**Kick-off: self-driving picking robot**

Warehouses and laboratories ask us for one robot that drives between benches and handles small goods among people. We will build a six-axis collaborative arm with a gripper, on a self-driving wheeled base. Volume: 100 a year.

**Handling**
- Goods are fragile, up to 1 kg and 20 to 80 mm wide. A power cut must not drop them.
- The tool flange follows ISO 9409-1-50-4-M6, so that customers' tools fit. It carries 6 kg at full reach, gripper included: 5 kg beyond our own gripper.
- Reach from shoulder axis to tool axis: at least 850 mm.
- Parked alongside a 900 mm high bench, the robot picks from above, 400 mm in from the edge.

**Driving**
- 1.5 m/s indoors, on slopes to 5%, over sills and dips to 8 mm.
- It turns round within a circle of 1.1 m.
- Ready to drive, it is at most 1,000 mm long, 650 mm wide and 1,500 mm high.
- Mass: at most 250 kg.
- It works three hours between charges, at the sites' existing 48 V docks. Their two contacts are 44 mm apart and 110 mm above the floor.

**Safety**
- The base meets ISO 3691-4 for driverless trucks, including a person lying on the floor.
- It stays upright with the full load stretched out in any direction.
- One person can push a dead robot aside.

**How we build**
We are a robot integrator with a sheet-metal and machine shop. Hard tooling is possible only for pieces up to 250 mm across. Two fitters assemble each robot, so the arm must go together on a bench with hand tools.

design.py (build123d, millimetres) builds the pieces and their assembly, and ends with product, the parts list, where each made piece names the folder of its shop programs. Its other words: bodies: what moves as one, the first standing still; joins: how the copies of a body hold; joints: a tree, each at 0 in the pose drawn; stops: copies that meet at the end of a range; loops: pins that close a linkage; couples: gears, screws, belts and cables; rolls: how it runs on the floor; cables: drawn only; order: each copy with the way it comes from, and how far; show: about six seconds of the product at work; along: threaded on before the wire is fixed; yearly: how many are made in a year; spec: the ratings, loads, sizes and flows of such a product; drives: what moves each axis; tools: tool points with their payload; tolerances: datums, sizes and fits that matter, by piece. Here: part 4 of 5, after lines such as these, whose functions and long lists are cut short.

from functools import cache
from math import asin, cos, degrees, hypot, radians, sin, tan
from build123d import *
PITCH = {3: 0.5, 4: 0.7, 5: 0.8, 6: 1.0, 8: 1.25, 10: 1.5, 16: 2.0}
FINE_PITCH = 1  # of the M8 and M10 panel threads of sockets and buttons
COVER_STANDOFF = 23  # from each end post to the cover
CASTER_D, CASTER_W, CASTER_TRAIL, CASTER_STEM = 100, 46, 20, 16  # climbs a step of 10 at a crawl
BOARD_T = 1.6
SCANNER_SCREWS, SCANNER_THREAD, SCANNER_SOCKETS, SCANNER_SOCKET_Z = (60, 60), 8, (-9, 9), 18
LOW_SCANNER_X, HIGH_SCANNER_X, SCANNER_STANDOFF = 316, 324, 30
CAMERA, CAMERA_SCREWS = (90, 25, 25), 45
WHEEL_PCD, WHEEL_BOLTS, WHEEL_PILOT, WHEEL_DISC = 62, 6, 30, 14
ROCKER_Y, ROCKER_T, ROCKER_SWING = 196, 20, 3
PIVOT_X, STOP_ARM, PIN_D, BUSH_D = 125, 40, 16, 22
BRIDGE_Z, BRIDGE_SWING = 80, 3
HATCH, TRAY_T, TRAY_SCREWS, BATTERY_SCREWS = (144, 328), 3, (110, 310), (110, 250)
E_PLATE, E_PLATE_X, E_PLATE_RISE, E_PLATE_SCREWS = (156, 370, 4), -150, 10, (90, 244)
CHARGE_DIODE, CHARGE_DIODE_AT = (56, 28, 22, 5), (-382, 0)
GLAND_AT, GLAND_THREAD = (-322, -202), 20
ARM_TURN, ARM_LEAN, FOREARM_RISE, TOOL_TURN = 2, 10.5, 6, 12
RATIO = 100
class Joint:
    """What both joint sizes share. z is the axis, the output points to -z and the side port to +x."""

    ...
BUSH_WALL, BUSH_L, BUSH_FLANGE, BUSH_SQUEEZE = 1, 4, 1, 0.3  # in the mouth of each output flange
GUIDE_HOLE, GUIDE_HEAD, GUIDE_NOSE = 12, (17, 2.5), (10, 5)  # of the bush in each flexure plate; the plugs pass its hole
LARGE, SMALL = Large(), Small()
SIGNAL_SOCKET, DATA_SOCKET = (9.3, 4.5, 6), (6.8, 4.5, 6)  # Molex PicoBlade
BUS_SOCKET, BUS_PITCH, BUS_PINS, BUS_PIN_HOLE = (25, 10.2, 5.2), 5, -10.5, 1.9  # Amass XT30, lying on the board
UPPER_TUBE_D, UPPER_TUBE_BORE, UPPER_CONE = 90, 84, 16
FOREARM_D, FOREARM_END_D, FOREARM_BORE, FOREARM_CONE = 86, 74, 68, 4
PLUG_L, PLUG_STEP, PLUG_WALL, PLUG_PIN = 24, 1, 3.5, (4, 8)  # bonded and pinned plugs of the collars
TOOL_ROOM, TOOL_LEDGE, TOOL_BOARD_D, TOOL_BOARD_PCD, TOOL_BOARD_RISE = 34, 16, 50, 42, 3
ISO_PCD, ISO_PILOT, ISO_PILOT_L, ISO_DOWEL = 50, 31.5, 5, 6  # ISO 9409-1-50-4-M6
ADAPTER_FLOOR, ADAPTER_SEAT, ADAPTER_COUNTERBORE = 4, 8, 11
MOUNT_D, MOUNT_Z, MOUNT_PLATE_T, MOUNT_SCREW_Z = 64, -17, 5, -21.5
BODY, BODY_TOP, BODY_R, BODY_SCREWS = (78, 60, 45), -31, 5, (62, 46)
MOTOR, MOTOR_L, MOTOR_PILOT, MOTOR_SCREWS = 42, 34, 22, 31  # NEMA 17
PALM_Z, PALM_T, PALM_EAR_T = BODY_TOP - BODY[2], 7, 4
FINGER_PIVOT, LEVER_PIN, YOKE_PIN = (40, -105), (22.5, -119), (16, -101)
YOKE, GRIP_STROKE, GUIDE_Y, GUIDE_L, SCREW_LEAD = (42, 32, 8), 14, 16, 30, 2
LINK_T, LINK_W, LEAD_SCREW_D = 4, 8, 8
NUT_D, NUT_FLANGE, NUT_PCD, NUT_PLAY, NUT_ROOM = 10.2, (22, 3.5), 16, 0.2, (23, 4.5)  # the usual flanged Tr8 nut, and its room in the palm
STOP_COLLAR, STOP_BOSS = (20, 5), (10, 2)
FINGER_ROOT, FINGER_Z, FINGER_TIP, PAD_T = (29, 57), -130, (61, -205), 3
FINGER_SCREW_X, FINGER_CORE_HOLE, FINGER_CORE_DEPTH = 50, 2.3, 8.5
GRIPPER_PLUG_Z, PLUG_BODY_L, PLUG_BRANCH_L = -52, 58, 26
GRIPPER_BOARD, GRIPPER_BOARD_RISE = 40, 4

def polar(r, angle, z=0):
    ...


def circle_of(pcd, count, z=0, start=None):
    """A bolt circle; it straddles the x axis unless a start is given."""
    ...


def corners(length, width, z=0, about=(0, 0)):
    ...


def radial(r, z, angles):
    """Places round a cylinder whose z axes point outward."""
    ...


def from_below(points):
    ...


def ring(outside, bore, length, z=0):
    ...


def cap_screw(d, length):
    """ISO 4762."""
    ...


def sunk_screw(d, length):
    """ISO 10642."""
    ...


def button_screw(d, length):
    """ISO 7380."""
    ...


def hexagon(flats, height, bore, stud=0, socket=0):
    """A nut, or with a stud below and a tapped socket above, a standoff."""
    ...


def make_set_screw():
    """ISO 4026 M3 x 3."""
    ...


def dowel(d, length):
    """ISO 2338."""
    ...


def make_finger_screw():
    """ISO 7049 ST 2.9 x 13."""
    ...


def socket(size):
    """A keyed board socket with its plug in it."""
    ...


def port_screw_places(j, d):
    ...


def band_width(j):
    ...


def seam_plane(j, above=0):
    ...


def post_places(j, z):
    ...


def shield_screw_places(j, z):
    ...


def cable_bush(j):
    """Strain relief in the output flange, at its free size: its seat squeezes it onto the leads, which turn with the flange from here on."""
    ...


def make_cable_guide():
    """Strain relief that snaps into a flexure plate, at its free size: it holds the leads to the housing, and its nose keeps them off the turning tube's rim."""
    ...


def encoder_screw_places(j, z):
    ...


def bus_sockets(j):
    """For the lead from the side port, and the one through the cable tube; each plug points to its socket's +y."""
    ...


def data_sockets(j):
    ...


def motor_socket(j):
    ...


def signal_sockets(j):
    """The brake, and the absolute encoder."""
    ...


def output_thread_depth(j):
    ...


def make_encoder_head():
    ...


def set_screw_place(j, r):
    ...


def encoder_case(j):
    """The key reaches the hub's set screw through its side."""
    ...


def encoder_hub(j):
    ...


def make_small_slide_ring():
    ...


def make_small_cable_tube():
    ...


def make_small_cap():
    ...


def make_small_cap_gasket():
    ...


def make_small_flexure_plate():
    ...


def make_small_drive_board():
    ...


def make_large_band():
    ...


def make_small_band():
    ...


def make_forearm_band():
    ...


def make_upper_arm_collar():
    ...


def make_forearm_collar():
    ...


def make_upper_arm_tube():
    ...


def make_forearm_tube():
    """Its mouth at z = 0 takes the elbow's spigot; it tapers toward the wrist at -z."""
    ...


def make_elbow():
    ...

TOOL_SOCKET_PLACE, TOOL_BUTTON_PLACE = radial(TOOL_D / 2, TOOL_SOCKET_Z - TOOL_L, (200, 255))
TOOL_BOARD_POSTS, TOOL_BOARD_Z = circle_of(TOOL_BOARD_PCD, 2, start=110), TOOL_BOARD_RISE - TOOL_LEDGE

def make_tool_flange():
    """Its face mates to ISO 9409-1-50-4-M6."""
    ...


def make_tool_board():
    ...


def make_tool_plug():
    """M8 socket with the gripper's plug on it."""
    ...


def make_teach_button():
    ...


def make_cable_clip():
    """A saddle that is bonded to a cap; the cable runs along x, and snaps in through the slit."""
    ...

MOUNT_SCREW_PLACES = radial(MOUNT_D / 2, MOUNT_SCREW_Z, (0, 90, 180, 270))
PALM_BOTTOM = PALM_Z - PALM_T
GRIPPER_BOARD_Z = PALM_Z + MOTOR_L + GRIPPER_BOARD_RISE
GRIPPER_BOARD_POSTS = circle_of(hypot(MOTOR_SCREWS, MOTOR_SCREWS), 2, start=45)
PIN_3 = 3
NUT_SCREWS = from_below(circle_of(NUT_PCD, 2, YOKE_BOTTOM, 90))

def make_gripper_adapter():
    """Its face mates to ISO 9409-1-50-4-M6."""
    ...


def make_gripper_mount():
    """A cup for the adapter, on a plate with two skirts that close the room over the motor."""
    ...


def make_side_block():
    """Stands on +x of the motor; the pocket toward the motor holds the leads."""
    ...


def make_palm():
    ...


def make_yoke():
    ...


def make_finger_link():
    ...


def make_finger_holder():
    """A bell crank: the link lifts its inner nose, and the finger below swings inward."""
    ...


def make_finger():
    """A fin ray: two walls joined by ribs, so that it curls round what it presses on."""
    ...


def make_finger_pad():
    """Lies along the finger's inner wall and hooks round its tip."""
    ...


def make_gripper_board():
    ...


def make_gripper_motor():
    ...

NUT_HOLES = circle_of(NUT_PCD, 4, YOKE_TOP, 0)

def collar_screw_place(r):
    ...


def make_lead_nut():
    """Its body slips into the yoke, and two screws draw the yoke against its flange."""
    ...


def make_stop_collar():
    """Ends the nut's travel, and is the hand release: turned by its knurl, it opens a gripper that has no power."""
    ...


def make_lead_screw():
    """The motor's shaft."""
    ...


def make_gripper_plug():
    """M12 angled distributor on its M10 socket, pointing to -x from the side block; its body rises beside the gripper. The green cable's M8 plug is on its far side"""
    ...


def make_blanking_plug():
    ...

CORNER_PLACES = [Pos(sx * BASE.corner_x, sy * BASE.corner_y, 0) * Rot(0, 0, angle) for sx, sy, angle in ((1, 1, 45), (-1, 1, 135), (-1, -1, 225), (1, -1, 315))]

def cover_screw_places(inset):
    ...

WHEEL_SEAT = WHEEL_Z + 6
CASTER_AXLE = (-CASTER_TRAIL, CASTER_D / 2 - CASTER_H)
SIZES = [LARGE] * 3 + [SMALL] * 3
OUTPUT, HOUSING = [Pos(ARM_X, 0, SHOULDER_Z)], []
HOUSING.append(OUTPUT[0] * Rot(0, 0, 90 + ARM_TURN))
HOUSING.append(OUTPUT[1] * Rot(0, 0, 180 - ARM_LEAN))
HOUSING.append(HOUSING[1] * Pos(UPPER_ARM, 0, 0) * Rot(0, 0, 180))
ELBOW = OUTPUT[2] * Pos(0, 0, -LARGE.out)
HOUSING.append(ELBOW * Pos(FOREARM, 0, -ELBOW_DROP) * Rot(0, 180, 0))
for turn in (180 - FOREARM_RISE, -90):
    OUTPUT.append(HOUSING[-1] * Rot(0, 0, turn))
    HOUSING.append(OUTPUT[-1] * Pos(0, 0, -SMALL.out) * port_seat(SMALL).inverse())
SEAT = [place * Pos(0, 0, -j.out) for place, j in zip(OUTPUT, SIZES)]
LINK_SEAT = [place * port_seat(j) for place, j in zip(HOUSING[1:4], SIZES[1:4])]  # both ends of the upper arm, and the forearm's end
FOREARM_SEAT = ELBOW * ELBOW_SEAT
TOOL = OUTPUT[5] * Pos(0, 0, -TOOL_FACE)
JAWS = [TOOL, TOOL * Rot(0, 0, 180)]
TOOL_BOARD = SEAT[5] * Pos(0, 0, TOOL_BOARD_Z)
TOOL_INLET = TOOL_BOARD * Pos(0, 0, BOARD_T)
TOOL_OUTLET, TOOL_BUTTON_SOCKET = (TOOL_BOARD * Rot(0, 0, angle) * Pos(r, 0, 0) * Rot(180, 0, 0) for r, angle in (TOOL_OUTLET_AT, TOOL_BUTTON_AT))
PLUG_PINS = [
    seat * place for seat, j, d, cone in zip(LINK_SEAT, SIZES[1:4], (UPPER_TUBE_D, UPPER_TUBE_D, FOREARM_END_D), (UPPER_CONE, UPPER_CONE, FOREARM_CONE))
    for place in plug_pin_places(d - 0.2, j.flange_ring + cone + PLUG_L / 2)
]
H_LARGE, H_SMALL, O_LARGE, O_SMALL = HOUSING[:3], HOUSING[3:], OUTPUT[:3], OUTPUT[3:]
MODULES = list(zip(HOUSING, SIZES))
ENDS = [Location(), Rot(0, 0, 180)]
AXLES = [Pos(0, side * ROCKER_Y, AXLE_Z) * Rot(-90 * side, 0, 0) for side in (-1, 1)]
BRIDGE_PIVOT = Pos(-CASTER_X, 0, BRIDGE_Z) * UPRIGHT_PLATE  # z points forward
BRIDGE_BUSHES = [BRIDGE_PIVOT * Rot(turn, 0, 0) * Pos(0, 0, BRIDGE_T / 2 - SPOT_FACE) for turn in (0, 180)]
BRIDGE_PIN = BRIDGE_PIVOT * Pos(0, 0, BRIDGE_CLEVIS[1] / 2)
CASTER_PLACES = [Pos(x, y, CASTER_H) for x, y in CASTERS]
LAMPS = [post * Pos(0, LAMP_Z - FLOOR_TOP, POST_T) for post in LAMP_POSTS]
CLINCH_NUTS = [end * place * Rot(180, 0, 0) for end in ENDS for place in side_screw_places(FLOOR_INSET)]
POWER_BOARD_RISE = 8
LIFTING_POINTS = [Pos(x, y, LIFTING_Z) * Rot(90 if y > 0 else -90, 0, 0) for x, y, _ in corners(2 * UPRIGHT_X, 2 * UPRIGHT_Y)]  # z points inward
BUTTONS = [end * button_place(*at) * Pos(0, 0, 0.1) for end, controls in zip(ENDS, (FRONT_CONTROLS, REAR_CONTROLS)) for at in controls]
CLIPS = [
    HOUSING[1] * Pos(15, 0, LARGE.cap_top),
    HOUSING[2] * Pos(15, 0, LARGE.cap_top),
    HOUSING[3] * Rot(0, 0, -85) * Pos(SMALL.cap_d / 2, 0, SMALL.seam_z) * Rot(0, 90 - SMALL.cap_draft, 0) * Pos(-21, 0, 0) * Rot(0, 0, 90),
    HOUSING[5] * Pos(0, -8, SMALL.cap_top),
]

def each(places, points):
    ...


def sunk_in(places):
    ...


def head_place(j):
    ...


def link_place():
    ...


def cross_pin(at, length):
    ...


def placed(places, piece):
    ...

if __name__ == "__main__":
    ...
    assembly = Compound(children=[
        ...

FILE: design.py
        *placed(each(O_SMALL, [(0, 0, SMALL.face - SMALL.seam_gap)]), make_small_slide_ring()),  # Small slide ring
        *placed(each(O_SMALL, [(0, 0, SMALL.tube_z)]), make_small_cable_tube()),  # Small cable tube
        *placed(H_SMALL, cable_bush(SMALL)),  # Small cable bush
        *placed(each(H_SMALL, post_places(SMALL, SMALL.shield_z + SMALL.shield_t)), hexagon(5, SMALL.lower_post, 3, 10, 7)),  # Small standoff
        *placed(each(H_SMALL, [(0, 0, SMALL.board_z)]), make_small_drive_board()),  # Small drive board
        *placed(each(H_SMALL, [motor_socket(SMALL)]), socket(SMALL.socket)),  # Small socket
        *placed(H_SMALL, encoder_case(SMALL)),  # Small absolute encoder
        *placed(H_SMALL, encoder_hub(SMALL)),  # Small encoder hub
        *placed(each(H_SMALL, [(0, 0, SMALL.flexure_z)]), make_small_flexure_plate()),  # Small flexure plate
        *placed(each(H_SMALL, [seam_plane(SMALL).location]), make_small_cap_gasket()),  # Small cap gasket
        *placed(H_SMALL, make_small_cap()),  # Small cap
        *placed([place * at for place, j in MODULES for at in set_screw_place(j, j.tube_d / 2 + j.hub_wall)] + [TOOL * collar_screw_place(LEAD_SCREW_D / 2 + 3)], make_set_screw()),  # Set screw
        *placed([place * Pos(0, 0, j.flexure_z) for place, j in MODULES], make_cable_guide()),  # Cable guide
        *placed([place * head_place(j) for place, j in MODULES], make_encoder_head()),  # Encoder head
        *placed([place * at for place, j in MODULES for at in signal_sockets(j)] + [TOOL_OUTLET], socket(SIGNAL_SOCKET)),  # Signal socket
        *placed([place * at for place, j in MODULES for at in bus_sockets(j)], socket(BUS_SOCKET)),  # Bus socket
        *placed([place * at for place, j in MODULES for at in data_sockets(j)] + [TOOL_INLET, TOOL_BUTTON_SOCKET], socket(DATA_SOCKET)),  # Data socket
        *placed([place * Pos(*at) for place, j in MODULES for at in shield_screw_places(j, j.shield_z + j.shield_t)], cap_screw(3, 10)),  # Shield screw
        *placed([place * Pos(*at) for place, j in MODULES for at in post_places(j, j.board_z + BOARD_T)], hexagon(5, Joint.upper_post, 3, 6, 7)),  # Upper standoff
        *placed([place * Pos(*at) for place, j in MODULES for at in post_places(j, j.flexure_z + j.flexure_t)], hexagon(5, Joint.cap_post, 3, 6, 4)),  # Cap standoff
        *placed([place * Pos(*at) for place, j in MODULES for at in encoder_screw_places(j, j.flexure_z + j.flexure_t)], button_screw(3, 6)),  # Encoder screw
        *placed([place * Pos(*at) for place, j in MODULES for at in post_places(j, j.boss_z + j.cap_floor)], cap_screw(3, 6)),  # Cap screw
        *placed([seat * Pos(j.dowel_r, 0, j.flange_ring - j.dowel_l) for seat, j in zip(SEAT + LINK_SEAT, SIZES + SIZES[1:4])], dowel(Joint.dowel_d, Joint.dowel_l)),  # Port dowel
        *placed(each(SEAT[:3] + LINK_SEAT[:2], sunk_in(port_screw_places(LARGE, LARGE.seam_d))), sunk_screw(LARGE.port_screw, LARGE.port_screw_l)),  # Large port screw
        *placed(each(SEAT[3:] + LINK_SEAT[2:], sunk_in(port_screw_places(SMALL, SMALL.seam_d))) + each([FOREARM_SEAT], sunk_in(port_screw_places(SMALL, FOREARM_D))), sunk_screw(SMALL.port_screw, SMALL.port_screw_l)),  # Small port screw
        *placed(each(SEAT[:3], [(0, 0, -band_width(LARGE))]), make_large_band()),  # Large band
        *placed(each(SEAT[3:] + LINK_SEAT[2:], [(0, 0, -band_width(SMALL))]), make_small_band()),  # Small band
        FOREARM_SEAT * Pos(0, 0, -band_width(SMALL)) * make_forearm_band(),  # Forearm band-1
        *placed(LINK_SEAT[:2], make_upper_arm_collar()),  # Upper arm collar
        LINK_SEAT[0] * Pos(0, 0, LARGE.flange_ring + UPPER_CONE) * make_upper_arm_tube(),  # Upper arm tube-1
        ELBOW * make_elbow(),  # Elbow-1
        FOREARM_SEAT * make_forearm_tube(),  # Forearm tube-1
        LINK_SEAT[2] * make_forearm_collar(),  # Forearm collar-1
        *placed(each(PLUG_PINS, [(0, 0, -PLUG_PIN[1])]), dowel(*PLUG_PIN)),  # Collar pin
        *placed(CLIPS, make_cable_clip()),  # Cable clip
        SEAT[5] * make_tool_flange(),  # Tool flange-1
        SEAT[5] * TOOL_SOCKET_PLACE * make_tool_plug(),  # Tool plug-1
        SEAT[5] * TOOL_BUTTON_PLACE * make_teach_button(),  # Teach button-1
        *placed(each([SEAT[5] * Pos(0, 0, -TOOL_LEDGE)], TOOL_BOARD_POSTS), ring(6, 3.2, TOOL_BOARD_RISE)),  # Tool board spacer
        TOOL_BOARD * make_tool_board(),  # Tool board-1
        *placed(each([TOOL_BOARD * Pos(0, 0, BOARD_T)], TOOL_BOARD_POSTS), button_screw(3, 10)),  # Tool board screw
        TOOL * make_gripper_adapter(),  # Gripper adapter-1
        TOOL * Pos(ISO_PCD / 2, 0, -6) * dowel(ISO_DOWEL, 12),  # Adapter dowel-1
        *placed(each([TOOL], from_below(circle_of(ISO_PCD, 4, -ADAPTER_SEAT))), cap_screw(6, 16)),  # Adapter screw
        TOOL * make_gripper_mount(),  # Gripper mount-1
        *placed(each([TOOL], sunk_in(MOUNT_SCREW_PLACES)), sunk_screw(3, 12)),  # Mount screw
        *placed(JAWS, make_side_block()),  # Side block
        *placed(each([TOOL], corners(*BODY_SCREWS, BODY_TOP + MOUNT_PLATE_T)), sunk_screw(4, 55)),  # Body screw
        TOOL * Pos(-BODY[0] / 2, 0, GRIPPER_PLUG_Z) * make_gripper_plug(),  # Gripper plug-1
        TOOL * radial(BODY[0] / 2, GRIPPER_PLUG_Z, [0])[0] * make_blanking_plug(),  # Blanking plug-1
        TOOL * make_palm(),  # Palm-1
        TOOL * make_gripper_motor(),  # Gripper motor-1
        TOOL * make_lead_screw(),  # Lead screw-1
        TOOL * make_lead_nut(),  # Lead nut-1
        *placed(each([TOOL], NUT_SCREWS), button_screw(3, 12)),  # Nut screw
        TOOL * make_stop_collar(),  # Stop collar-1
        *placed(each([TOOL], from_below(corners(MOTOR_SCREWS, MOTOR_SCREWS, PALM_BOTTOM))), sunk_screw(3, 10)),  # Motor screw
        *placed(each([TOOL * Pos(0, 0, PALM_Z + MOTOR_L)], GRIPPER_BOARD_POSTS), ring(6, 3.2, GRIPPER_BOARD_RISE)),  # Gripper board spacer
        TOOL * Pos(0, 0, GRIPPER_BOARD_Z) * make_gripper_board(),  # Gripper board-1
        *placed(each([TOOL * Pos(0, 0, GRIPPER_BOARD_Z + BOARD_T)], GRIPPER_BOARD_POSTS), button_screw(3, 12)),  # Gripper board screw
        *placed(each(JAWS, [(0, GUIDE_Y, PALM_Z - 0.5 - GUIDE_L)]), dowel(4, GUIDE_L)),  # Guide pin
        TOOL * make_yoke(),  # Yoke-1
        *placed(each(JAWS, [link_place()]), make_finger_link()),  # Finger link
        *placed(JAWS, make_finger_holder()),  # Finger holder
        *placed(each(JAWS, [cross_pin(YOKE_PIN, 16)]), dowel(PIN_3, 16)),  # Yoke pin
        *placed(each(JAWS, [cross_pin(LEVER_PIN, 20)]), dowel(PIN_3, 20)),  # Lever pin
        *placed(each(JAWS, [cross_pin(FINGER_PIVOT, 30)]), dowel(PIN_3, 30)),  # Pivot pin
        *placed(JAWS, make_finger()),  # Finger
        *placed(JAWS, make_finger_pad()),  # Finger pad
        *placed(each(JAWS, [(FINGER_SCREW_X, 0, FINGER_Z + 9)]), make_finger_screw()),  # Finger screw
    ])


# ================================================================ the product
def made(name, material, finish, **more):
    return {name: {"folder": name.lower().replace(" ", "_"), "material": material, "finish": finish, **more}}


def bought(name, what, finish=None, grams=None, **more):
    return {name: {"bought": what, **({"finish": finish} if finish else {}), **({"grams": grams} if grams else {}), **more}}


def thread(d, start, end, male=False, pitch=None):
    return {"male": male, "d": d, "pitch": pitch or PITCH[d], "from": list(start), "to": list(end)}


def threads_at(points, d, length):
    return [thread(d, (x, y, z), (x, y, z + length)) for x, y, z in points]


def standoff(name, d, height, stud, depth):
    ends = [thread(d, (0, 0, 0), (0, 0, -stud), True), thread(d, (0, 0, height), (0, 0, height - depth))]
    return bought(name, f"hexagon standoff M{d} x {height}, male and female", "zinc steel", round(0.02 * d * d * height, 1), material="steel", threads=ends)


def panel_control(name, what, finish):
    return bought(name, what, finish, 45, material="plastic", threads=[thread(22, (0, 0, 0), (0, 0, -12), True, 1)])


STEEL, SHEET, ALU, CAST_ALU = "mild steel S235", "steel DC01", "aluminium 6061-T6", "aluminium A356"
ARM_PAINT, CABINET_PAINT, BLACK_PAINT, BAND_COLOUR = "#cbcbc3 paint", "#6e706d paint", "#141516 paint", "#d2d2d6 rubber"
UNIT_GREY, UNIT_BLACK = "#8d9296 paint", "#1b1c1e plastic"


def module_pieces(j, motor, gear, brake, plug, grams):
    n, bearing = j.name, {25: "BEARING 6805", 20: "BEARING 6804"}[j.bearing[0]]
    output_holes = threads_at(circle_of(j.output_pcd, j.output_screws, j.face + 2), j.output_screw, output_thread_depth(j))
    encoder, hub_z = f"hollow-shaft multi-turn absolute encoder with bearings, 19 bit, battery-free turn counter, 3.3 V, bore {j.tube_d}", j.set_screw_z
    return {
        **made(f"{n} housing", CAST_ALU, ARM_PAINT),
        **bought(f"{n} stator", motor, "copper", grams["stator"], material="steel"),
        **bought(f"{n} rotor", motor, "blackened steel", grams["rotor"], material="steel"),
        **made(f"{n} rotor shaft", "alloy steel 42CrMo4", "steel"),
        **bought(f"{n} bearing inner ring", bearing),
        **bought(f"{n} bearing outer ring", bearing),
        **bought(f"{n} wave spring", f"wave spring washer for a bearing of {j.bearing[1]}, 1.6 free, 60 N at {j.spring_h}", "blackened steel", 1, material="spring steel"),
        **made(f"{n} end shield", ALU, "aluminium"),
        **bought(f"{n} brake", brake, "blackened steel", grams["brake"], material="steel"),
        **bought(f"{n} brake disc", brake, "steel", grams["disc"], material="steel"),
        **bought(f"{n} brake hub", brake, "steel", grams["hub"], material="steel"),
        **bought(f"{n} brake screw", f"ISO4762 M3x{j.brake_screw_l}"),
        **bought(f"{n} encoder ring", f"magnetic encoder ring, {j.ring_d} across", "blackened steel", 8, material="steel"),
        **bought(f"{n} circular spline", gear, "steel", grams["ring"], material="steel"),
        **bought(f"{n} flexspline", gear, "steel", grams["cup"], material="steel", threads=output_holes),
        **bought(f"{n} wave generator", gear, "steel", grams["cam"], material="steel"),
        **bought(f"{n} tube seal", f"radial shaft seal {j.tube_d} x {j.seal_d} x {j.seal_w}, FKM", "black rubber", 1.5, material="rubber FKM"),
        **bought(f"{n} reducer screw", f"ISO4762 M{j.reducer_screw}x{j.reducer_screw_l}"),
        **made(f"{n} output flange", ALU, "aluminium"),
        **bought(f"{n} flange screw", f"ISO4762 M{j.output_screw}x{j.output_screw_l}"),
        **made(f"{n} slide ring", "acetal (POM)", "#b9b9c4 plastic"),
        **made(f"{n} cable tube", "stainless steel 304", "stainless steel"),
        **bought(f"{n} cable bush", f"slit strain relief bush for three leads, for a hole of {j.tube_bore + 2 * BUSH_WALL}", "black rubber", 1, material="rubber NBR"),
        **standoff(f"{n} standoff", 3, j.lower_post, 10, 7),
        **made(f"{n} drive board", "FR4", "green"),
        **bought(f"{n} socket", plug, "white plastic", grams["plug"], material="plastic"),
        **bought(f"{n} absolute encoder", encoder, UNIT_BLACK, 18, material="aluminium", threads=threads_at(encoder_screw_places(j, j.flexure_z), 3, -6)),
        **bought(f"{n} encoder hub", encoder, "steel", 6, material="steel", threads=[thread(3, *(polar(j.tube_d / 2 + r, j.motor_angle, hub_z) for r in (j.hub_wall, 0)))]),
        **made(f"{n} flexure plate", "stainless steel 304", "stainless steel"),
        **made(f"{n} cap gasket", "foam", "#77776f rubber"),
        **made(f"{n} cap", "PC-ABS", "#cbcbc3 plastic"),
        **bought(f"{n} port screw", f"ISO10642 M{j.port_screw}x{j.port_screw_l}", "blackened steel"),
        **made(f"{n} band", "silicone", BAND_COLOUR),
    }

GEARMOTOR = "servo gearmotor 48 V 400 W, 151 rpm at the output, with encoder, power-off brake and 20:1 planetary gearbox"
CASTER = "twin-wheel swivel castor 100 mm, 150 kg, M16 stem"
STEPPER = "NEMA 17 stepper motor 24 V 1 A with lead screw Tr8x2 and flanged nut"
pieces = {
    **made("Floor plate", STEEL, BLACK_PAINT), **made("Bulkhead", STEEL, BLACK_PAINT), **made("Caster bridge", STEEL, BLACK_PAINT),
    **made("End post", STEEL, BLACK_PAINT), **made("Lamp post", STEEL, BLACK_PAINT), **made("Skirt", STEEL, BLACK_PAINT), **bought("Clinch nut", "CLINCH M5"),
    **made("Clevis", STEEL, "zinc steel"), **bought("Clevis screw", "ISO4762 M8x25"), **bought("Clevis dowel", "ISO2338 6x16"),
    **made("Rocker", STEEL, BLACK_PAINT), **made("Caster pad", STEEL, BLACK_PAINT), **made("Rocker bush", "phosphor bronze", "bronze"),
    **made("Rocker pin", "steel C45", "steel"), **bought("Pin clip", "DIN6799 12"),
    **made("Bridge clevis", STEEL, "zinc steel"), **bought("Bridge screw", "ISO10642 M8x25"), **made("Bridge pin", "steel C45", "steel"),
    **bought("Gearmotor case", GEARMOTOR, BLACK_PAINT, 4200, material="steel"),
    **bought("Gearmotor output", GEARMOTOR, "steel", 900, material="steel", threads=threads_at(circle_of(WHEEL_PCD, WHEEL_BOLTS, WHEEL_SEAT), 6, ROCKER_T + 0.5 - WHEEL_SEAT)),
    **bought("Gearmotor screw", "ISO4762 M6x25"),
    **made("Wheel core", ALU, BLACK_PAINT), **made("Tread", "TPU", "#e0a016 plastic"), **made("Wheel trim", "aluminium 5052-H32", "#0c32a8 paint"),
    **bought("Wheel bolt", "ISO4762 M6x25", "blackened steel"), **made("Hub cap", ALU, BLACK_PAINT),
    **bought("Caster stem", CASTER, "zinc steel", 350, material="steel", threads=[thread(CASTER_STEM, (0, 0, 4), (0, 0, 36), True)]),
    **bought("Caster fork", CASTER, "zinc steel", 550, material="steel"), **bought("Caster wheels", CASTER, "#3a3a3a plastic", 620, material="plastic"),
    **bought("Caster nut", "ISO7040 M16"),
    **made("Battery ledge", STEEL, BLACK_PAINT), **made("Battery tray", "galvanised steel DX51D", "zinc steel"), **bought("Tray screw", "ISO4762 M6x12"),
    **bought(
        "Battery", "lithium iron phosphate battery pack 48 V 24 Ah with protection board, charge gauge on CAN, 80 A fuse, thermistor, a switched 25 A fused charge port and a 2 A fused auxiliary output", "#27406b paint", 14500,
        material="steel", threads=threads_at(corners(*BATTERY_SCREWS), 6, 12),
    ),
    **bought("Charge diode", "ideal diode module with two inputs, 60 V 30 A, 3 mOhm, with pilot input and charger-present contact", BLACK_PAINT, 70, material="aluminium"),
    **standoff("Plate standoff", 4, E_PLATE_RISE, 8, 7), **made("Electrical plate", STEEL, "zinc steel"), **bought("Plate screw", "ISO10642 M4x8"),
    **bought("Navigation computer", "fanless computer 12 V 25 W with CAN, Ethernet and radio", UNIT_GREY, 1100, material="aluminium"),
    **bought("Wheel driver", "servo driver 48 V 15 A, 35 A peak, with CAN, safe torque off, encoder output, brake output and brake release input", BLACK_PAINT, 450, material="aluminium"),
    **bought("Safety controller", "two-channel safety controller 24 V 4 W with speed monitor, timed outputs and Ethernet", "#e2c21a plastic", 400, material="plastic"),
    **bought("Base converter", "DC converter 48 V to 12 V 90 W and 24 V 60 W", "aluminium", 380, material="aluminium"),
    **bought("Plate unit screw", "ISO4762 M4x6"), **standoff("Power board standoff", 3, POWER_BOARD_RISE, 6, 6), **made("Power board", "FR4", "green"), **bought("Power board screw", "ISO4762 M3x6"),
    **bought("Main contactor", "DC contactor 48 V 100 A, coil 48 V", UNIT_BLACK, 300, material="plastic"),
    **bought("Inertial unit", "inertial sensor unit 12 V 1 W", "#b03024 paint", 70, material="aluminium"),
    **bought("Speaker", "cased speaker 12 V 5 W", UNIT_BLACK, 150, material="plastic"),
    **bought("Floor camera", "code-reading camera 12 V 3 W", BLACK_PAINT, 200, material="aluminium"), **bought("Floor unit screw", "ISO4762 M4x10"),
    **bought("Depth camera", "depth camera 90 x 25 x 25, USB 5 V 2 W", UNIT_BLACK, 75, material="aluminium", threads=threads_at([(side * CAMERA_SCREWS / 2, 0, 0) for side in (-1, 1)], 3, 7)),
    **made("Charging block", "acetal (POM)", "#141516 plastic"), **made("Charging contact", "copper", "nickel"), **bought("Contact screw", "ISO10642 M4x12"),
    **bought("Cable lug", "angled ring lug M4, 2.5 mm2, tinned", "zinc steel", 1.2, material="copper"), **bought("Terminal nut", "ISO10511 M4"),
    **bought("Camera screw", "ISO4762 M3x10"), **bought("Block screw", "ISO4762 M3x12"),
    **bought("Lamp spacer", "nylon spacer 6 x 3.2 x 3", "white plastic", 0.1, material="PA6"), **made("Lamp board", "FR4", "green"), **bought("Lamp screw", "ISO7380 M3x8"),
    **bought("Contact edge", "foam-cored safety contact bumper made to the base's outline, 38 high, 8 thick at the end and 24 along the sides, 24 V", "#121413 rubber", 500, material="rubber"),
    **made("Cover", "ABS", "#85888a paint"), **made("Lens", "acrylic", "#b4ffc4 plastic"), **made("Hump panel", "acrylic", "#202224 plastic"),
    **standoff("Cover standoff", 5, COVER_STANDOFF, 6, 10), **bought("Cover screw", "ISO7380 M5x10", "zinc steel"),
    **made("Top plate", STEEL, BLACK_PAINT), **made("Raised wall", STEEL, BLACK_PAINT), **made("Raised lid", STEEL, BLACK_PAINT), **bought("Top plate screw", "ISO10642 M6x20", "blackened steel"),
    **made("Scanner plate", STEEL, BLACK_PAINT), **bought("Scanner plate screw", "ISO4762 M5x12"), **standoff("Scanner standoff", 5, SCANNER_STANDOFF, 6, 10), **bought("Scanner screw", "ISO10642 M5x12"),
    **bought(
        "Scanner", "safety laser scanner 80 x 80 x 95, type 3, 270 degrees, 24 V 6 W, with field sets and Ethernet", UNIT_BLACK, 800,
        material="aluminium", threads=threads_at(corners(*SCANNER_SCREWS), 5, SCANNER_THREAD),
    ),
    **bought("Antenna", "puck antenna 2.4 and 5 GHz, M10 stud", UNIT_BLACK, 40, material="plastic", threads=[thread(10, (0, 0, 0), (0, 0, -12), True)]),
    **bought("Cabinet dowel", "ISO2338 8x16"), **made("Cabinet floor", STEEL, CABINET_PAINT), **made("Mounting pad", STEEL, CABINET_PAINT),
    **made("Upright", STEEL, CABINET_PAINT), **made("Cross rail", STEEL, CABINET_PAINT), **made("Long rail", STEEL, CABINET_PAINT), **made("Rim", STEEL, CABINET_PAINT),
    **made("Top rail", STEEL, CABINET_PAINT), **made("Rail sleeve", STEEL, CABINET_PAINT), **made("Lifting socket", STEEL, CABINET_PAINT),
    **bought("Lifting eye", "swivel lifting eye M10, 400 kg in any direction", "#c8201a paint", 110, material="steel", threads=[thread(10, (0, 0, 0), (0, 0, -15), True)]),
    **bought("Cabinet bolt", "ISO4762 M10x65"), **bought("Grommet", "open rubber grommet for a 60 mm hole", "black rubber", 8, material="rubber"),
    **bought("Arm controller", "robot arm controller, logic 24 V 25 W, bus 48 V 15 A, 30 A peak, with safeguard input, two-channel safe home output, CAN, Ethernet, 24 V tool output and braking resistor", UNIT_GREY, 4200, material="steel"),
    **bought("Controller screw", "ISO4762 M4x6"),
    **bought("Mounting rail", "top-hat rail 35 x 7.5, EN 60715", "zinc steel", 110, material="steel"), **bought("Rail screw", "ISO7380 M4x6"),
    **bought("Cabinet converter", "DC converter 48 V to 24 V 120 W with rail clip", "aluminium", 520, material="aluminium"),
    **bought("Network switch", "five-port network switch 24 V 3 W with rail clip", "#27406b paint", 260, material="steel"),
    **bought("Arm contactor", "safety contactor 48 V 40 A, with a second pole for 24 V 6 A, coil 24 V, with rail clip", "#d8d8d2 plastic", 380, material="plastic"),
    **bought("Breaker", "two-pole DC circuit breaker 48 V 16 A with rail clip", "#d8d8d2 plastic", 240, material="plastic"),
    **bought("Fan", "fan 80 x 25, 24 V 2 W", UNIT_BLACK, 80, material="plastic"), **bought("Fan screw", "ISO4762 M4x30"),
    **made("Arm plate", ALU, "aluminium"), **bought("Arm plate bolt", "ISO4762 M10x75"), **bought("Arm plate nut", "ISO7040 M10"),
    **bought("Foot dowel", "ISO2338 8x20"), **made("Foot", ALU, ARM_PAINT), **bought("Foot screw", "ISO4762 M8x30"),
    **made("Front wrap", SHEET, CABINET_PAINT), **made("Rear wrap", SHEET, CABINET_PAINT), **made("Wrap flange", SHEET, CABINET_PAINT), **made("Side panel", SHEET, CABINET_PAINT),
    **panel_control("Start button", "22 mm push button, 24 V", "stainless steel"), **panel_control("Selector", "22 mm selector switch, off and on, change-over, 48 V 2 A", UNIT_BLACK),
    **panel_control("Stop button", "22 mm emergency stop button, two break contacts, 24 V", "#c8201a plastic"),
    **panel_control("Brake switch", "22 mm key switch, 48 V 2 A", "stainless steel"), **panel_control("Charge socket", "22 mm keyed socket with cap, two poles of 60 V 30 A and two pilot pins", UNIT_BLACK),
    **bought("Button nut", "ring nut M22x1", UNIT_BLACK, 2, material="plastic", threads=[thread(22, (0, 0, 0), (0, 0, 5), pitch=1)]),
    **bought("Skin screw", "shoulder screw M4, shoulder 5 x 6", "zinc steel", 3, material="steel", threads=[thread(4, (0, 0, 0), (0, 0, -6), True)]),
    **bought("Deck seal", "lip grommet for a 120 mm pipe in a 130 mm hole", BAND_COLOUR, 14, material="rubber EPDM"), **made("Deck", "aluminium 5052-H32", "#8e908e paint"), **bought("Deck screw", "ISO10642 M4x10", "zinc steel"),
    **bought("Gland", "cable gland M20x1.5", "#eef0ea plastic", 16, material="PA6", threads=[thread(GLAND_THREAD, (0, 0, 0), (0, 0, -10), True, 1.5)]),
    **bought("Gland nut", "gland lock nut M20x1.5", "#eef0ea plastic", 2, material="PA6", threads=[thread(GLAND_THREAD, (0, 0, 0), (0, 0, 5), pitch=1.5)]),
    **module_pieces(
        LARGE, "frameless servo motor 48 V 470 W, 1.8 N m, 100 across", "high-torque strain wave reducer size 25, 100:1, with crossed roller bearing and lip seal",
        "spring-applied brake 48 V, 2 N m, with hand release lever", "keyed 3-way socket and plug, 7.49 pitch, 18 A",
        {"stator": 580, "rotor": 205, "brake": 260, "disc": 25, "hub": 10, "ring": 560, "cup": 400, "cam": 135, "plug": 9},
    ),
    **module_pieces(
        SMALL, "frameless servo motor 48 V 110 W, 0.35 N m, 60 across", "flat strain wave reducer size 17, 100:1, 62 across, with crossed roller bearing and lip seal",
        "spring-applied brake 48 V, 0.5 N m, with hand release lever", "keyed 3-way socket and plug, 2.5 pitch, 8 A",
        {"stator": 150, "rotor": 45, "brake": 90, "disc": 5, "hub": 7, "ring": 140, "cup": 120, "cam": 70, "plug": 3},
    ),
    **bought("Bus socket", "keyed 2-way socket and plug XT30, 15 A, 30 A peak", "#e2c21a plastic", 2.5, material="plastic"),
    **bought("Data socket", "keyed 4-way socket and plug, 1.25 pitch, 1 A", "white plastic", 0.4, material="plastic"),
    **bought("Cable guide", f"slit strain relief grommet for three leads, for a hole of {GUIDE_HOLE}", "black rubber", 1, material="rubber NBR"),
    **bought("Encoder head", "magnetic encoder read head, ABZ, 3.3 V", UNIT_BLACK, 0.5, material="plastic"),
    **bought("Signal socket", "keyed signal socket and plug, 1.25 pitch", "white plastic", 0.5, material="plastic"),
    **bought("Shield screw", "ISO4762 M3x10"), **standoff("Upper standoff", 3, Joint.upper_post, 6, 7), **standoff("Cap standoff", 3, Joint.cap_post, 6, 4),
    **bought("Encoder screw", "ISO7380 M3x6"), **bought("Cap screw", "ISO4762 M3x6"), **bought("Collar pin", "ISO2338 4x8", ARM_PAINT),
    **bought("Set screw", "ISO4026 M3x3"), **bought("Port dowel", "ISO2338 3x8"), **made("Forearm band", "silicone", BAND_COLOUR),
    **made("Upper arm collar", ALU, ARM_PAINT), **made("Upper arm tube", "aluminium 6063-T6", ARM_PAINT), **made("Elbow", CAST_ALU, ARM_PAINT),
    **made("Forearm tube", "aluminium 6063-T6", ARM_PAINT), **made("Forearm collar", ALU, ARM_PAINT), **made("Cable clip", "PA12", "white plastic"),
    **made("Tool flange", ALU, "aluminium"), **made("Tool board", "FR4", "green"),
    **bought("Tool board spacer", "nylon spacer 6 x 3.2 x 3", "white plastic", 0.1, material="PA6"), **bought("Tool board screw", "ISO7380 M3x10"),
    **bought("Tool plug", "M8 socket and plug, four poles, 24 V 1 A and RS-485", "#f09a2a plastic", 9, material="plastic", threads=[thread(8, (0, 0, 0), (0, 0, -12), True, FINE_PITCH)]),
    **bought("Teach button", "push button with M8 thread, 3.3 V", "stainless steel", 7, material="steel", threads=[thread(8, (0, 0, 0), (0, 0, -12), True, FINE_PITCH)]),
    **made("Gripper adapter", ALU, "aluminium"), **bought("Adapter dowel", "ISO2338 6x12"), **bought("Adapter screw", "ISO4762 M6x16"),
    **made("Gripper mount", "PA12", "#1b1c1e plastic"), **bought("Mount screw", "ISO10642 M3x12", "blackened steel"),
    **made("Side block", ALU, "#2c4496 paint"), **bought("Body screw", "ISO10642 M4x55", "blackened steel"),
    **bought("Gripper plug", "M12 angled distributor with its socket and two plugs, 8 poles, 24 V 2 A", UNIT_BLACK, 40, material="plastic", threads=[thread(10, (0, 0, 0), (6, 0, 0), True, FINE_PITCH)]),
    **bought("Blanking plug", "blanking plug M10x1", UNIT_BLACK, 1, material="plastic", threads=[thread(10, (0, 0, 0), (0, 0, -6), True, FINE_PITCH)]),
    **made("Palm", ALU, "aluminium"),
    **bought("Gripper motor", STEPPER, "#33332f paint", 200, material="steel", threads=threads_at(corners(MOTOR_SCREWS, MOTOR_SCREWS, PALM_Z), 3, 4.5) + threads_at([(x, y, PALM_Z + MOTOR_L) for x, y, _ in GRIPPER_BOARD_POSTS], 3, -8)),
    **bought("Lead screw", STEPPER, "blackened steel", 26, material="steel"), **bought("Motor screw", "ISO10642 M3x10"),
    **bought(
        "Stop collar", "knurled set collar 8 x 20 x 7", "blackened steel", 10, material="steel",
        threads=[thread(3, *(collar_screw_place(d / 2).position for d in (STOP_COLLAR[0], LEAD_SCREW_D)))],
    ),
    **bought("Lead nut", STEPPER, "brass", 11, material="brass", threads=threads_at(NUT_HOLES, 3, NUT_FLANGE[1])), **bought("Nut screw", "ISO7380 M3x12"),
    **bought("Gripper board spacer", "nylon spacer 6 x 3.2 x 4", "white plastic", 0.1, material="PA6"), **made("Gripper board", "FR4", "green"), **bought("Gripper board screw", "ISO7380 M3x12"),
    **bought("Guide pin", f"ISO2338 4x{GUIDE_L}"), **made("Yoke", ALU, "aluminium"), **made("Finger link", "stainless steel 304", "stainless steel"), **made("Finger holder", "PA12", "#f2f2ee plastic"),
    **bought("Yoke pin", "ISO2338 3x16"), **bought("Lever pin", "grooved pin 3 x 20, grooved at one end", "steel", 1.1, material="steel"), **bought("Pivot pin", "ISO2338 3x30"),
    **made("Finger", "TPU", "#6fc3c8 plastic"), **made("Finger pad", "TPE", "#d23c36 plastic"), **bought("Finger screw", "TAPPING 2.9x13"),
}


def copies(piece, count, batch=0):
    """Names of so many copies of a piece: its first batch, or a later one."""
    return [f"{piece}-{batch * count + k + 1}" for k in range(count)]


def point(place, *at):
    return [round(v, 3) for v in (place * Pos(*at)).position]


def way(place, *along):
    return [round(v, 5) for v in (place * Pos(*along)).position - place.position]


def put(names, side=(0, 0, 1), travel=60, **more):
    return {"put": [names] if isinstance(names, str) else names, "from": list(side), "travel": travel, **more}


def first(name):
    return {"put": [name]}


def group(name, steps, side=(0, 0, 1), travel=60):
    return [{"group": name, "steps": steps}, put("@" + name, side, travel)]


def one_by_one(names, places, travel=25):
    return [put(name, way(place, 0, 0, 1), travel) for name, place in zip(names, places)]


LINKS = ["frame", "shoulder", "upper arm", "forearm", "wrist 1", "wrist 2", "tool"]
AXES = ["base", "shoulder", "elbow", "wrist 1", "wrist 2", "tool"]
HOUSING_LINK = [LINKS[k] for k in (1, 2, 2, 3, 4, 5)]
OUTPUT_LINK = [LINKS[k] for k in (0, 1, 3, 4, 5, 6)]
ELBOW_BEND = 90 + ARM_LEAN - FOREARM_RISE  # from straight
bodies, joins, joints, stops, couples, drives = {link: [] for link in LINKS}, [], [], [], [], []
module_steps, cap_steps = [], []


def add_module(k):
    """Bodies, joins, axis, drive and order of assembly of one joint of the arm."""
    j, place, axis = SIZES[k], HOUSING[k], AXES[k]
    own = lambda piece, count=1: copies(f"{j.name} {piece}", count, k % 3)
    shared = lambda piece, count=1: copies(piece, count, k)
    (case,), (shaft,), (shield,), (flange,), (tube,), (board,) = (own(piece) for piece in ("housing", "rotor shaft", "end shield", "output flange", "cable tube", "drive board"))
    inner, outer, rotor = own("bearing inner ring", 2), own("bearing outer ring", 2), f"{axis} rotor"
    below, above = zip(shared("Bus socket", 2), shared("Data socket", 2), shared("Signal socket", 2))
    below, above = [*below, *own("socket"), *shared("Encoder head")], list(above)
    bodies[HOUSING_LINK[k]] += [
        case, shield, board, *outer, *below, *above, *own("wave spring"), *own("stator"), *own("brake"), *own("brake screw", 3), *own("circular spline"), *own("reducer screw", j.reducer_screws),
        *own("standoff", 3), *own("absolute encoder"), *own("flexure plate"), *own("cap gasket"), *own("cap"),
        *shared("Shield screw", 2), *shared("Upper standoff", 3), *shared("Cap standoff", 3), *shared("Encoder screw", 2), *shared("Cap screw", 3), *shared("Cable guide"),
    ]
    bodies[OUTPUT_LINK[k]] += [flange, tube, *own("cable bush"), *own("flexspline"), *own("flange screw", j.output_screws), *own("slide ring"), *own("encoder hub"), *shared("Set screw"), *own("band"), *own("port screw", j.port_screws), *shared("Port dowel")]
    bodies[rotor] = [shaft, *inner, *own("rotor"), *own("brake hub"), *own("brake disc"), *own("encoder ring"), *own("wave generator"), *own("tube seal")]
    joins.extend([
        [*own("stator"), case, "glue"], [*own("rotor"), shaft, "glue"], [*own("encoder ring"), shaft, "glue"], [*own("wave generator"), shaft, "glue"], [*own("brake hub"), shaft, "glue"],
        [inner[0], shaft, "press"], [inner[1], shaft, "press"], [*own("tube seal"), *own("wave generator"), "press"],
        [tube, flange, "press"], [*own("cable bush"), flange, "press"], [*shared("Cable guide"), *own("flexure plate"), "snap"], [*shared("Port dowel"), flange, "press"],
        [*own("band"), flange, "press"],  # every band holds by its own stretch
        *([part, board, "solder"] for part in below + above),
    ])
    up, down, hinge = way(place, 0, 0, 1), way(place, 0, 0, -1), {"type": "hinge", "at": point(place, 0, 0, 0), "axis": way(place, 0, 0, 1)}
    # the ranges are the arm's own; on the cabinet, the controller also keeps it clear of the deck
    joints.append({"name": axis, "on": LINKS[k], "moves": LINKS[k + 1], **hinge, "range": [-160 - ELBOW_BEND, 160 - ELBOW_BEND] if axis == "elbow" else [-360, 360]})
    joints.append({"name": rotor, "on": HOUSING_LINK[k], "moves": rotor, **hinge})
    couples.append({"follows": rotor, "drive": axis, "ratio": RATIO if k < 2 else -RATIO, "between": own("wave generator") + own("flexspline"), "unit": True})
    # rated: motor x 100 x 0.8, held to the gear's limit for the average torque; peak: what the gear bears again and again
    rated, peak = (140, 204) if j is LARGE else (27, 37)
    drives.append({"joint": axis, "by": own("stator") + own("rotor"), "rated": rated, "peak": peak, "speed": 150 if k < 2 else 180, "brake": True})
    # Both bearings are sealed. Each is pressed on by its inner ring, with the shaft backed from its other end, while its outer ring slides into its seat.
    module_steps.append([
        first(case), put(own("stator"), up, 100), *group(rotor, [first(shaft), put(own("rotor"), up, 100)], up, 120),
        put(shield, up), put(shared("Shield screw", 2), up), put([inner[1], outer[1]], up), put(own("brake") + own("brake disc") + own("brake hub"), up), put(own("brake screw", 3), up),
        put(own("encoder ring"), up), put(own("standoff", 3), up), put(own("wave spring"), down), put([inner[0], outer[0]], down),
        put(own("circular spline") + own("flexspline") + own("wave generator"), down), put(own("reducer screw", j.reducer_screws), down), put(own("tube seal"), down),
        *group(f"{axis} flange", [first(flange), put(shared("Port dowel"), down, 30), put(own("slide ring"), up, 40), put(tube, up, 40)], down, 170),
        put(own("flange screw", j.output_screws), down),
        *group(f"{axis} board", [first(board), put(below, down, 15), put(above, up, 15)], up),
        put(shared("Upper standoff", 3), up), put(own("absolute encoder") + own("encoder hub"), up), put(shared("Set screw"), way(place, *polar(1, j.motor_angle)), 15),
        put(own("flexure plate"), up), put(shared("Encoder screw", 2), up), put(shared("Cap standoff", 3), up),
        # The leads are threaded through the tube, with their plugs on and 2 of slack for a whole turn, and then gripped at both its ends.
        put(own("cable bush"), down, 30), put(shared("Cable guide"), up, 30),
    ])
    cap_steps.extend([put(own("cap gasket"), up, 80), put(own("cap"), up, 80), put(shared("Cap screw", 3), up)])


for k in range(6):
    add_module(k)


def port_screwing(j, seat, batch, d=None):
    return one_by_one(copies(f"{j.name} port screw", j.port_screws, batch), each([seat], port_screw_places(j, d or j.seam_d)))


def stretched(name):
    return {"put": [name], "in_place": "opened"}  # a band is stretched over what is there, a grommet is folded into its hole


def overmoulded(name):
    return {"put": [name], "in_place": "poured"}  # injected round its insert in the mould


def joint_closing(k):
    return [*port_screwing(SIZES[k], SEAT[k], k % 3), stretched(f"{SIZES[k].name} band-{k % 3 + 1}")]


# links and gripper
bodies["upper arm"] += [*copies("Upper arm collar", 2), "Upper arm tube-1", "Port dowel-7", "Port dowel-8", *copies("Large port screw", 12, 3), *copies("Large port screw", 12, 4), *copies("Cable clip", 2), *copies("Collar pin", 4)]
bodies["forearm"] += ["Elbow-1", "Forearm tube-1", "Forearm collar-1", "Port dowel-9", "Small band-4", "Forearm band-1", *copies("Small port screw", 8, 3), *copies("Small port screw", 8, 4), "Cable clip-3", *copies("Collar pin", 2, 2)]
bodies["wrist 2"] += ["Cable clip-4"]
TOOL_BOARD_SOCKETS = ["Data socket-13", "Data socket-14", "Signal socket-13"]
bodies["tool"] += [
    "Tool board-1", *TOOL_BOARD_SOCKETS, *copies("Tool board spacer", 2), *copies("Tool board screw", 2),
    "Tool flange-1", "Tool plug-1", "Teach button-1", "Gripper adapter-1", "Adapter dowel-1", *copies("Adapter screw", 4), "Gripper mount-1", *copies("Mount screw", 4), *copies("Side block", 2),
    *copies("Body screw", 4), "Gripper plug-1", "Blanking plug-1", "Palm-1", "Gripper motor-1", *copies("Motor screw", 4), *copies("Gripper board spacer", 2), "Gripper board-1",
    *copies("Gripper board screw", 2), *copies("Guide pin", 2), *copies("Pivot pin", 2),
]
bodies.update({"lead screw": ["Lead screw-1", "Stop collar-1", "Set screw-7"], "yoke": ["Yoke-1", "Lead nut-1", *copies("Nut screw", 2), *copies("Yoke pin", 2)]})
joins += [
    *([f"Upper arm collar-{n}", "Upper arm tube-1", "glue"] for n in (1, 2)), *([f"Port dowel-{6 + n}", f"Upper arm collar-{n}", "press"] for n in (1, 2)),
    ["Forearm collar-1", "Forearm tube-1", "glue"], ["Port dowel-9", "Forearm collar-1", "press"], ["Small band-4", "Forearm collar-1", "press"], ["Forearm band-1", "Forearm tube-1", "press"],
    *([f"Cable clip-{n + 1}", cap_copy, "glue"] for n, cap_copy in enumerate(("Large cap-2", "Large cap-3", "Small cap-1", "Small cap-3"))),
    ["Adapter dowel-1", "Gripper adapter-1", "press"], ["Stop collar-1", "Lead screw-1", "glue"],
    *([pin, seat, "press"] for n, seat in enumerate(("Upper arm collar-1", "Upper arm collar-2", "Forearm collar-1")) for pin in copies("Collar pin", 2, n)),
    *([part, "Tool board-1", "solder"] for part in TOOL_BOARD_SOCKETS),
]
TOOL_UP, TOOL_DOWN = way(TOOL, 0, 0, 1), way(TOOL, 0, 0, -1)
joints += [
    {"name": "grip", "type": "slide", "on": "tool", "moves": "yoke", "at": point(TOOL, 0, 0, YOKE_PIN[1]), "axis": TOOL_UP, "range": [0, GRIP_STROKE]},
    {"name": "lead screw", "type": "hinge", "on": "tool", "moves": "lead screw", "at": point(TOOL, 0, 0, PALM_Z), "axis": TOOL_UP},
]
stops += [{"joint": "grip", "at": 0, "between": ["Lead nut-1", "Stop collar-1"]}, {"joint": "grip", "at": GRIP_STROKE, "between": ["Yoke-1", "Palm-1"]}]
couples.append({"follows": "lead screw", "drive": "grip", "ratio": -360 / SCREW_LEAD, "between": ["Lead screw-1", "Lead nut-1"], "unit": True})
drives.append({"joint": "grip", "by": ["Gripper motor-1", "Lead screw-1"], "rated": 150, "peak": 220, "speed": 25, "brake": False})
loops, finger_steps = [], []
for n, jaw in enumerate(JAWS, 1):
    across = way(jaw, 0, 1, 0)
    bodies[f"finger {n}"] = [f"{piece}-{n}" for piece in ("Finger holder", "Lever pin", "Finger", "Finger pad", "Finger screw")]
    bodies[f"finger link {n}"] = [f"Finger link-{n}"]
    joins += [[f"{pin}-{n}", seat, "press"] for pin, seat in (("Guide pin", "Palm-1"), ("Pivot pin", "Palm-1"), ("Yoke pin", "Yoke-1"), ("Lever pin", f"Finger holder-{n}"))]
    joins.append([f"Finger pad-{n}", f"Finger-{n}", "overmould"])
    joints.append({"name": f"finger {n}", "type": "hinge", "on": "tool", "moves": f"finger {n}", "at": point(jaw, FINGER_PIVOT[0], 0, FINGER_PIVOT[1]), "axis": across})
    joints.append({"name": f"finger link {n}", "type": "hinge", "on": "yoke", "moves": f"finger link {n}", "at": point(jaw, YOKE_PIN[0], 0, YOKE_PIN[1]), "axis": across})
    loops.append({"between": [f"finger link {n}", f"finger {n}"], "at": point(jaw, LEVER_PIN[0], 0, LEVER_PIN[1]), "axis": across})
    finger = group(f"finger {n}", [first(f"Finger-{n}"), overmoulded(f"Finger pad-{n}")], across, 30)
    holder = [first(f"Finger holder-{n}"), *finger, put(f"Finger screw-{n}", TOOL_UP, 30), put(f"Finger link-{n}", TOOL_UP, 30), put(f"Lever pin-{n}", across, 30)]
    finger_steps += [*group(f"jaw {n}", holder, TOOL_DOWN, 40), put([f"Pivot pin-{n}", f"Yoke pin-{n}"], across, 40)]

# wheels, rockers and casters
rocker_steps, wheel_steps, rolling = [], [], []
for n, (side, axle) in enumerate(zip(("near", "far"), AXLES), 1):
    outward, inward, rocker, wheel = way(axle, 0, 0, 1), way(axle, 0, 0, -1), f"{side} rocker", f"{side} wheel"
    bushes, trims, pins, clips = (copies(piece, 2, n - 1) for piece in ("Rocker bush", "Wheel trim", "Rocker pin", "Pin clip"))
    bodies[rocker] = [f"Rocker-{n}", f"Caster pad-{n}", *bushes, f"Gearmotor case-{n}", *copies("Gearmotor screw", 4, n - 1), f"Caster stem-{n}", f"Caster nut-{n}"]
    bodies[wheel] = [f"Gearmotor output-{n}", f"Wheel core-{n}", f"Tread-{n}", *trims, *copies("Wheel bolt", WHEEL_BOLTS, n - 1), f"Hub cap-{n}"]
    joins += [
        [f"Caster pad-{n}", f"Rocker-{n}", "weld"], *([bush, f"Rocker-{n}", "press"] for bush in bushes), [f"Tread-{n}", f"Wheel core-{n}", "overmould"],
        *([trim, f"Wheel core-{n}", "glue"] for trim in trims), [f"Hub cap-{n}", f"Wheel core-{n}", "glue"], *([clip, pin, "snap"] for clip, pin in zip(clips, pins)),
    ]
    # the floor sets a rocker, through its wheel and its caster
    joints.append({"name": rocker, "type": "hinge", "on": "frame", "moves": rocker, "at": point(axle, PIVOT_X, 0, ROCKER_T / 2), "axis": [0, 1, 0], "range": [-ROCKER_SWING, ROCKER_SWING], "holds_by": "load"})
    joints.append({"name": wheel, "type": "hinge", "on": rocker, "moves": wheel, "at": point(axle, 0, 0, ROCKER_T), "axis": [0, 1, 0]})
    stops += [{"joint": rocker, "at": end, "between": [f"Rocker-{n}", pins[1]]} for end in (-ROCKER_SWING, ROCKER_SWING)]
    drives.append({"joint": wheel, "by": [f"Gearmotor case-{n}", f"Gearmotor output-{n}"], "rated": 22, "peak": 60, "speed": 906, "brake": True})
    rolling.append([wheel, f"Tread-{n}"])
    steps = [
        first(f"Rocker-{n}"), put(f"Caster pad-{n}", inward), put(bushes[0], outward, 20), put(bushes[1], inward, 20),
        put([f"Gearmotor case-{n}", f"Gearmotor output-{n}"], inward), put(copies("Gearmotor screw", 4, n - 1), inward, 40),
        put([f"Caster stem-{n}", f"Caster fork-{n}", f"Caster wheels-{n}"], (0, 0, -1)), put(f"Caster nut-{n}"),
    ]
    rocker_steps += [*group(rocker, steps, travel=220), put(pins, inward, 60), put(clips, travel=30)]
    steps = [first(f"Wheel core-{n}"), overmoulded(f"Tread-{n}"), put(trims, outward, 10), put(f"Hub cap-{n}", outward, 30)]
    wheel_steps += [*group(wheel, steps, outward), put(copies("Wheel bolt", WHEEL_BOLTS, n - 1), outward, 50)]
bridge_bushes = copies("Rocker bush", 2, 2)
bodies["caster bridge"] = ["Caster bridge-1", *bridge_bushes, *copies("Caster stem", 2, 1), *copies("Caster nut", 2, 1)]
joins += [*([bush, "Caster bridge-1", "press"] for bush in bridge_bushes), ["Pin clip-5", "Bridge pin-1", "snap"]]
# the floor sets the bridge too, through its two casters; the room between its bushes is packed with grease
joints.append({"name": "caster bridge", "type": "hinge", "on": "frame", "moves": "caster bridge", "at": point(BRIDGE_PIVOT, 0, 0, 0), "axis": [1, 0, 0], "range": [-BRIDGE_SWING, BRIDGE_SWING], "holds_by": "load"})
stops += [{"joint": "caster bridge", "at": end, "between": ["Caster bridge-1", "Bridge clevis-1"]} for end in (-BRIDGE_SWING, BRIDGE_SWING)]
bridge_steps = [
    first("Caster bridge-1"), *one_by_one(bridge_bushes, BRIDGE_BUSHES), put("Bridge clevis-1", (0, 0, -1)), put("Bridge pin-1", way(BRIDGE_PIN, 0, 0, 1), 90), put("Pin clip-5", travel=30),
]
for n, (place, carrier) in enumerate(zip(CASTER_PLACES, ("near rocker", "far rocker", "caster bridge", "caster bridge")), 1):
    swivel, wheel = f"caster {n} swivel", f"caster {n} wheel"
    bodies.update({swivel: [f"Caster fork-{n}"], wheel: [f"Caster wheels-{n}"]})
    joints.append({"name": swivel, "type": "hinge", "on": carrier, "moves": swivel, "at": point(place, 0, 0, -10), "axis": [0, 0, 1]})
    joints.append({"name": wheel, "type": "hinge", "on": swivel, "moves": wheel, "at": point(place, CASTER_AXLE[0], 0, CASTER_AXLE[1]), "axis": [0, 1, 0]})
    rolling.append([wheel, f"Caster wheels-{n}"])

# chassis and cabinet; all welds are MIG fillets, stitched on the thin sheet
# Screws in metal go in with medium threadlocker, and the nuts of the casters and the arm plate lock themselves.
# To change the battery: with the side panels off, the four lifting eyes go into the outer ends of their sockets, a hoist lifts the robot, and it is set on four stands,
# 250 high, under the outer bulkheads. With the front cover off the pack is unplugged, and a lift table takes it down on its tray (four screws); the rocker pins then come out inward.
# The power board's fuses are reached with the rear cover off.
RAIL_UNITS = ["Cabinet converter-1", "Network switch-1", "Arm contactor-2", "Arm contactor-1", "Breaker-1"]
joins += [
    *([piece, "Floor plate-1", "weld"] for piece in copies("Bulkhead", 4) + copies("Battery ledge", 2) + copies("End post", 2) + copies("Lamp post", 4) + copies("Skirt", 2)),
    *([wall, plate, "weld"] for wall in copies("Raised wall", 2) for plate in ("Top plate-1", "Raised lid-1")),
    *([f"Contact edge-{n}", f"Skirt-{n}", "glue"] for n in (1, 2)), *([f"Lens-{n}", f"Cover-{end}", "glue"] for n, end in ((1, 1), (2, 2), (3, 2), (4, 1))),
    *([pin, "Raised lid-1", "press"] for pin in copies("Cabinet dowel", 2)), *([pin, "Arm plate-1", "press"] for pin in copies("Foot dowel", 2)),
    *([piece, "Cabinet floor-1", "weld"] for piece in copies("Mounting pad", 2) + copies("Upright", 4) + copies("Cross rail", 2)),
    *([f"{rail}-{n + 1}", post, "weld"] for rail in ("Cross rail", "Top rail") for n in range(2) for post in copies("Upright", 2, n)),
    *([sleeve, rail, "weld"] for sleeve, rail in zip(copies("Rail sleeve", 8), sorted(copies("Cross rail", 2) * 2) + copies("Long rail", 2) * 2)),
    *([long_rail, top_rail, "weld"] for long_rail in copies("Long rail", 2) for top_rail in copies("Top rail", 2)), *(["Rim-1", post, "weld"] for post in copies("Upright", 4)),
    *([flange, wrap, "weld"] for n, wrap in enumerate(("Front wrap-1", "Rear wrap-1")) for flange in copies("Wrap flange", 2, n)),
    *([unit, "Mounting rail-1", "clamp"] for unit in RAIL_UNITS), ["Grommet-1", "Cabinet floor-1", "snap"], ["Deck seal-1", "Deck-1", "snap"],
    *([boss, post, "weld"] for boss, post in zip(copies("Lifting socket", 4), copies("Upright", 4))), *([pin, "Floor plate-1", "press"] for pin in copies("Clevis dowel", 6)),
    *([nut, f"Skirt-{n + 1}", "press"] for n in range(2) for nut in copies("Clinch nut", 2, n)), *([panel, f"Cover-{n + 1}", "glue"] for n in range(2) for panel in copies("Hump panel", 2, n)),
]

X_WAYS, BELOW = [(1, 0, 0), (-1, 0, 0)], (0, 0, -1)
chassis_steps = [
    first("Floor plate-1"), put(copies("Battery ledge", 2)), put(copies("Bulkhead", 4), travel=30), put(copies("End post", 2) + copies("Lamp post", 4)),
    *(put(f"Skirt-{n + 1}", X_WAYS[n], 320) for n in range(2)), *one_by_one(copies("Clinch nut", 4), CLINCH_NUTS, 8),
    put(copies("Clevis dowel", 6), travel=20), put(copies("Clevis", 2)), put(copies("Clevis screw", 6), travel=100), *rocker_steps, *wheel_steps,
    *group("caster bridge", bridge_steps, travel=200), put(copies("Bridge screw", 4), BELOW, 30),
    *(put([f"Caster stem-{n}", f"Caster fork-{n}", f"Caster wheels-{n}"], BELOW, 130) for n in (3, 4)), put(copies("Caster nut", 2, 1)),
]


def scanner_steps(n, side, travel):
    """A scanner is screwed to its plate on the bench, and the two go in as one."""
    steps = [first(f"Scanner-{n}"), put(f"Scanner plate-{n}", travel=20), put(copies("Scanner screw", 4, n - 1), travel=20)]
    return [*group(f"scanner {n}", steps, side, travel), put(copies("Scanner plate screw", 4, n - 1), side, 20)]


top_steps = [first("Top plate-1"), put(copies("Raised wall", 2)), put("Raised lid-1"), put(copies("Cabinet dowel", 2)), *scanner_steps(1, BELOW, 30), *scanner_steps(2, BELOW, 30)]
contact_steps = []
for n in (1, 2):
    *fixing, terminal_screw = copies("Contact screw", 3, n - 1)
    steps = [first(f"Charging contact-{n}"), put(terminal_screw, X_WAYS[1], 20), put(f"Cable lug-{n}", X_WAYS[0], 20), put(f"Terminal nut-{n}", X_WAYS[0], 20)]
    contact_steps += [*group(f"contact {n}", steps, X_WAYS[1], 20), put(fixing, X_WAYS[1], 20)]
electrical_steps = [
    *group("battery", [first("Battery-1"), put("Battery tray-1", BELOW), put(copies("Tray screw", 4), BELOW, 20)], BELOW, 200), put(copies("Tray screw", 4, 1), BELOW, 20),
    put(copies("Plate standoff", 4), travel=200), put("Electrical plate-1", travel=200), put(copies("Plate screw", 4), travel=200),
    put(copies("Power board standoff", 4), travel=200), put("Power board-1", travel=200), put(copies("Power board screw", 4), travel=200),
    put(["Navigation computer-1", *copies("Wheel driver", 2), "Safety controller-1", "Base converter-1"], travel=200), put(copies("Plate unit screw", 10), travel=200),
    *(put(copy, side, 40) for copy, side in zip(("Depth camera-1", "Charging block-1"), X_WAYS)), put(copies("Camera screw", 2), X_WAYS[1], 15), put(copies("Block screw", 2), X_WAYS[0], 15),
    *contact_steps, put(copies("Cover standoff", 1), X_WAYS[0], 20), put(copies("Cover standoff", 1, 1), X_WAYS[1], 20),
    put(["Main contactor-1", "Inertial unit-1", "Speaker-1", "Floor camera-1"], travel=200), {"put": ["Charge diode-1"], "path": [[0, CHARGE_DIODE[0], 0], [0, 0, 200]]}, put(copies("Floor unit screw", 10), travel=200),
    *(put(copies(piece, count, n), way(lamp, 0, 0, 1), 30) for n, lamp in enumerate(LAMPS) for piece, count in (("Lamp spacer", 2), ("Lamp board", 1), ("Lamp screw", 2))),
    *(put(f"Contact edge-{n + 1}", X_WAYS[n], 330) for n in range(2)),
    *group("raised centre", top_steps, travel=130), put(copies("Top plate screw", 8)), put(copies("Antenna", 2)),
]
frame_steps = [
    first("Cabinet floor-1"), put(copies("Mounting pad", 2), BELOW), put(copies("Cross rail", 2)), put(copies("Upright", 4)), put(copies("Top rail", 2), travel=100),
    put(copies("Long rail", 2), travel=100), put(copies("Rail sleeve", 8), travel=45), *one_by_one(copies("Lifting socket", 4), LIFTING_POINTS, 45), put("Rim-1"),
    stretched("Grommet-1"), *one_by_one(copies("Lifting eye", 4), LIFTING_POINTS),
]
cabinet_steps = [
    *group("cabinet frame", frame_steps), put(copies("Cabinet bolt", 4), travel=80), put("Arm controller-1", (0, 1, 0), 250), put(copies("Controller screw", 2), travel=30),
    *group("rail", [first("Mounting rail-1"), *(put(unit, X_WAYS[1], 320) for unit in RAIL_UNITS)], (0, -1, 0), 200), put(copies("Rail screw", 2), travel=30), put(copies("Fan", 2)), put(copies("Fan screw", 8)),
    put(copies("Scanner standoff", 8), travel=20), *scanner_steps(3, (0, 0, 1), 110), *scanner_steps(4, (0, 0, 1), 110),
    put("Arm plate-1"), put(copies("Arm plate bolt", 4), travel=90), put(copies("Arm plate nut", 4), BELOW, 30), put(copies("Foot dowel", 2)), put("Foot-1"), put(copies("Foot screw", 4)),
]
for n, (wrap, buttons) in enumerate((("Front wrap-1", ["Start button-1", "Selector-1", "Stop button-1"]), ("Rear wrap-1", ["Stop button-2", "Brake switch-1", "Charge socket-1"]))):
    inward, nuts = X_WAYS[1 - n], copies("Button nut", 3, n)
    cabinet_steps += group(f"end wrap {n + 1}", [first(wrap), put(copies("Wrap flange", 2, n), inward, 150), *one_by_one(buttons, BUTTONS[3 * n:], 50), *one_by_one(nuts, each(BUTTONS[3 * n:], [Rot(180, 0, 0)]), 50)], X_WAYS[n], 160)
cabinet_steps += [
    put("Side panel-1", (0, -1, 0)), put("Side panel-2", (0, 1, 0)), put(copies("Skin screw", 8), BELOW, 15),
    *group("deck", [first("Deck-1"), put("Gland-1"), put("Gland nut-1", BELOW, 20)]), put(copies("Deck screw", 8)), stretched("Deck seal-1"),
]

for n, lenses in enumerate(((1, 4), (2, 3))):
    steps = [first(f"Cover-{n + 1}"), *(put(f"Lens-{k}", way(CORNER_PLACES[k - 1], -1, 0, 0), 30) for k in lenses), put(copies("Hump panel", 2, n), travel=20)]
    cabinet_steps += [*group(f"cover {n + 1}", steps, X_WAYS[n], 430), *one_by_one(copies("Cover screw", 3, n), each([ENDS[n]], cover_screw_places(0)))]

ALONG_UPPER, ALONG_FOREARM = way(LINK_SEAT[0], 0, 0, 1), way(FOREARM_SEAT, 0, 0, -1)
BACK_UPPER = way(LINK_SEAT[0], 0, 0, -1)
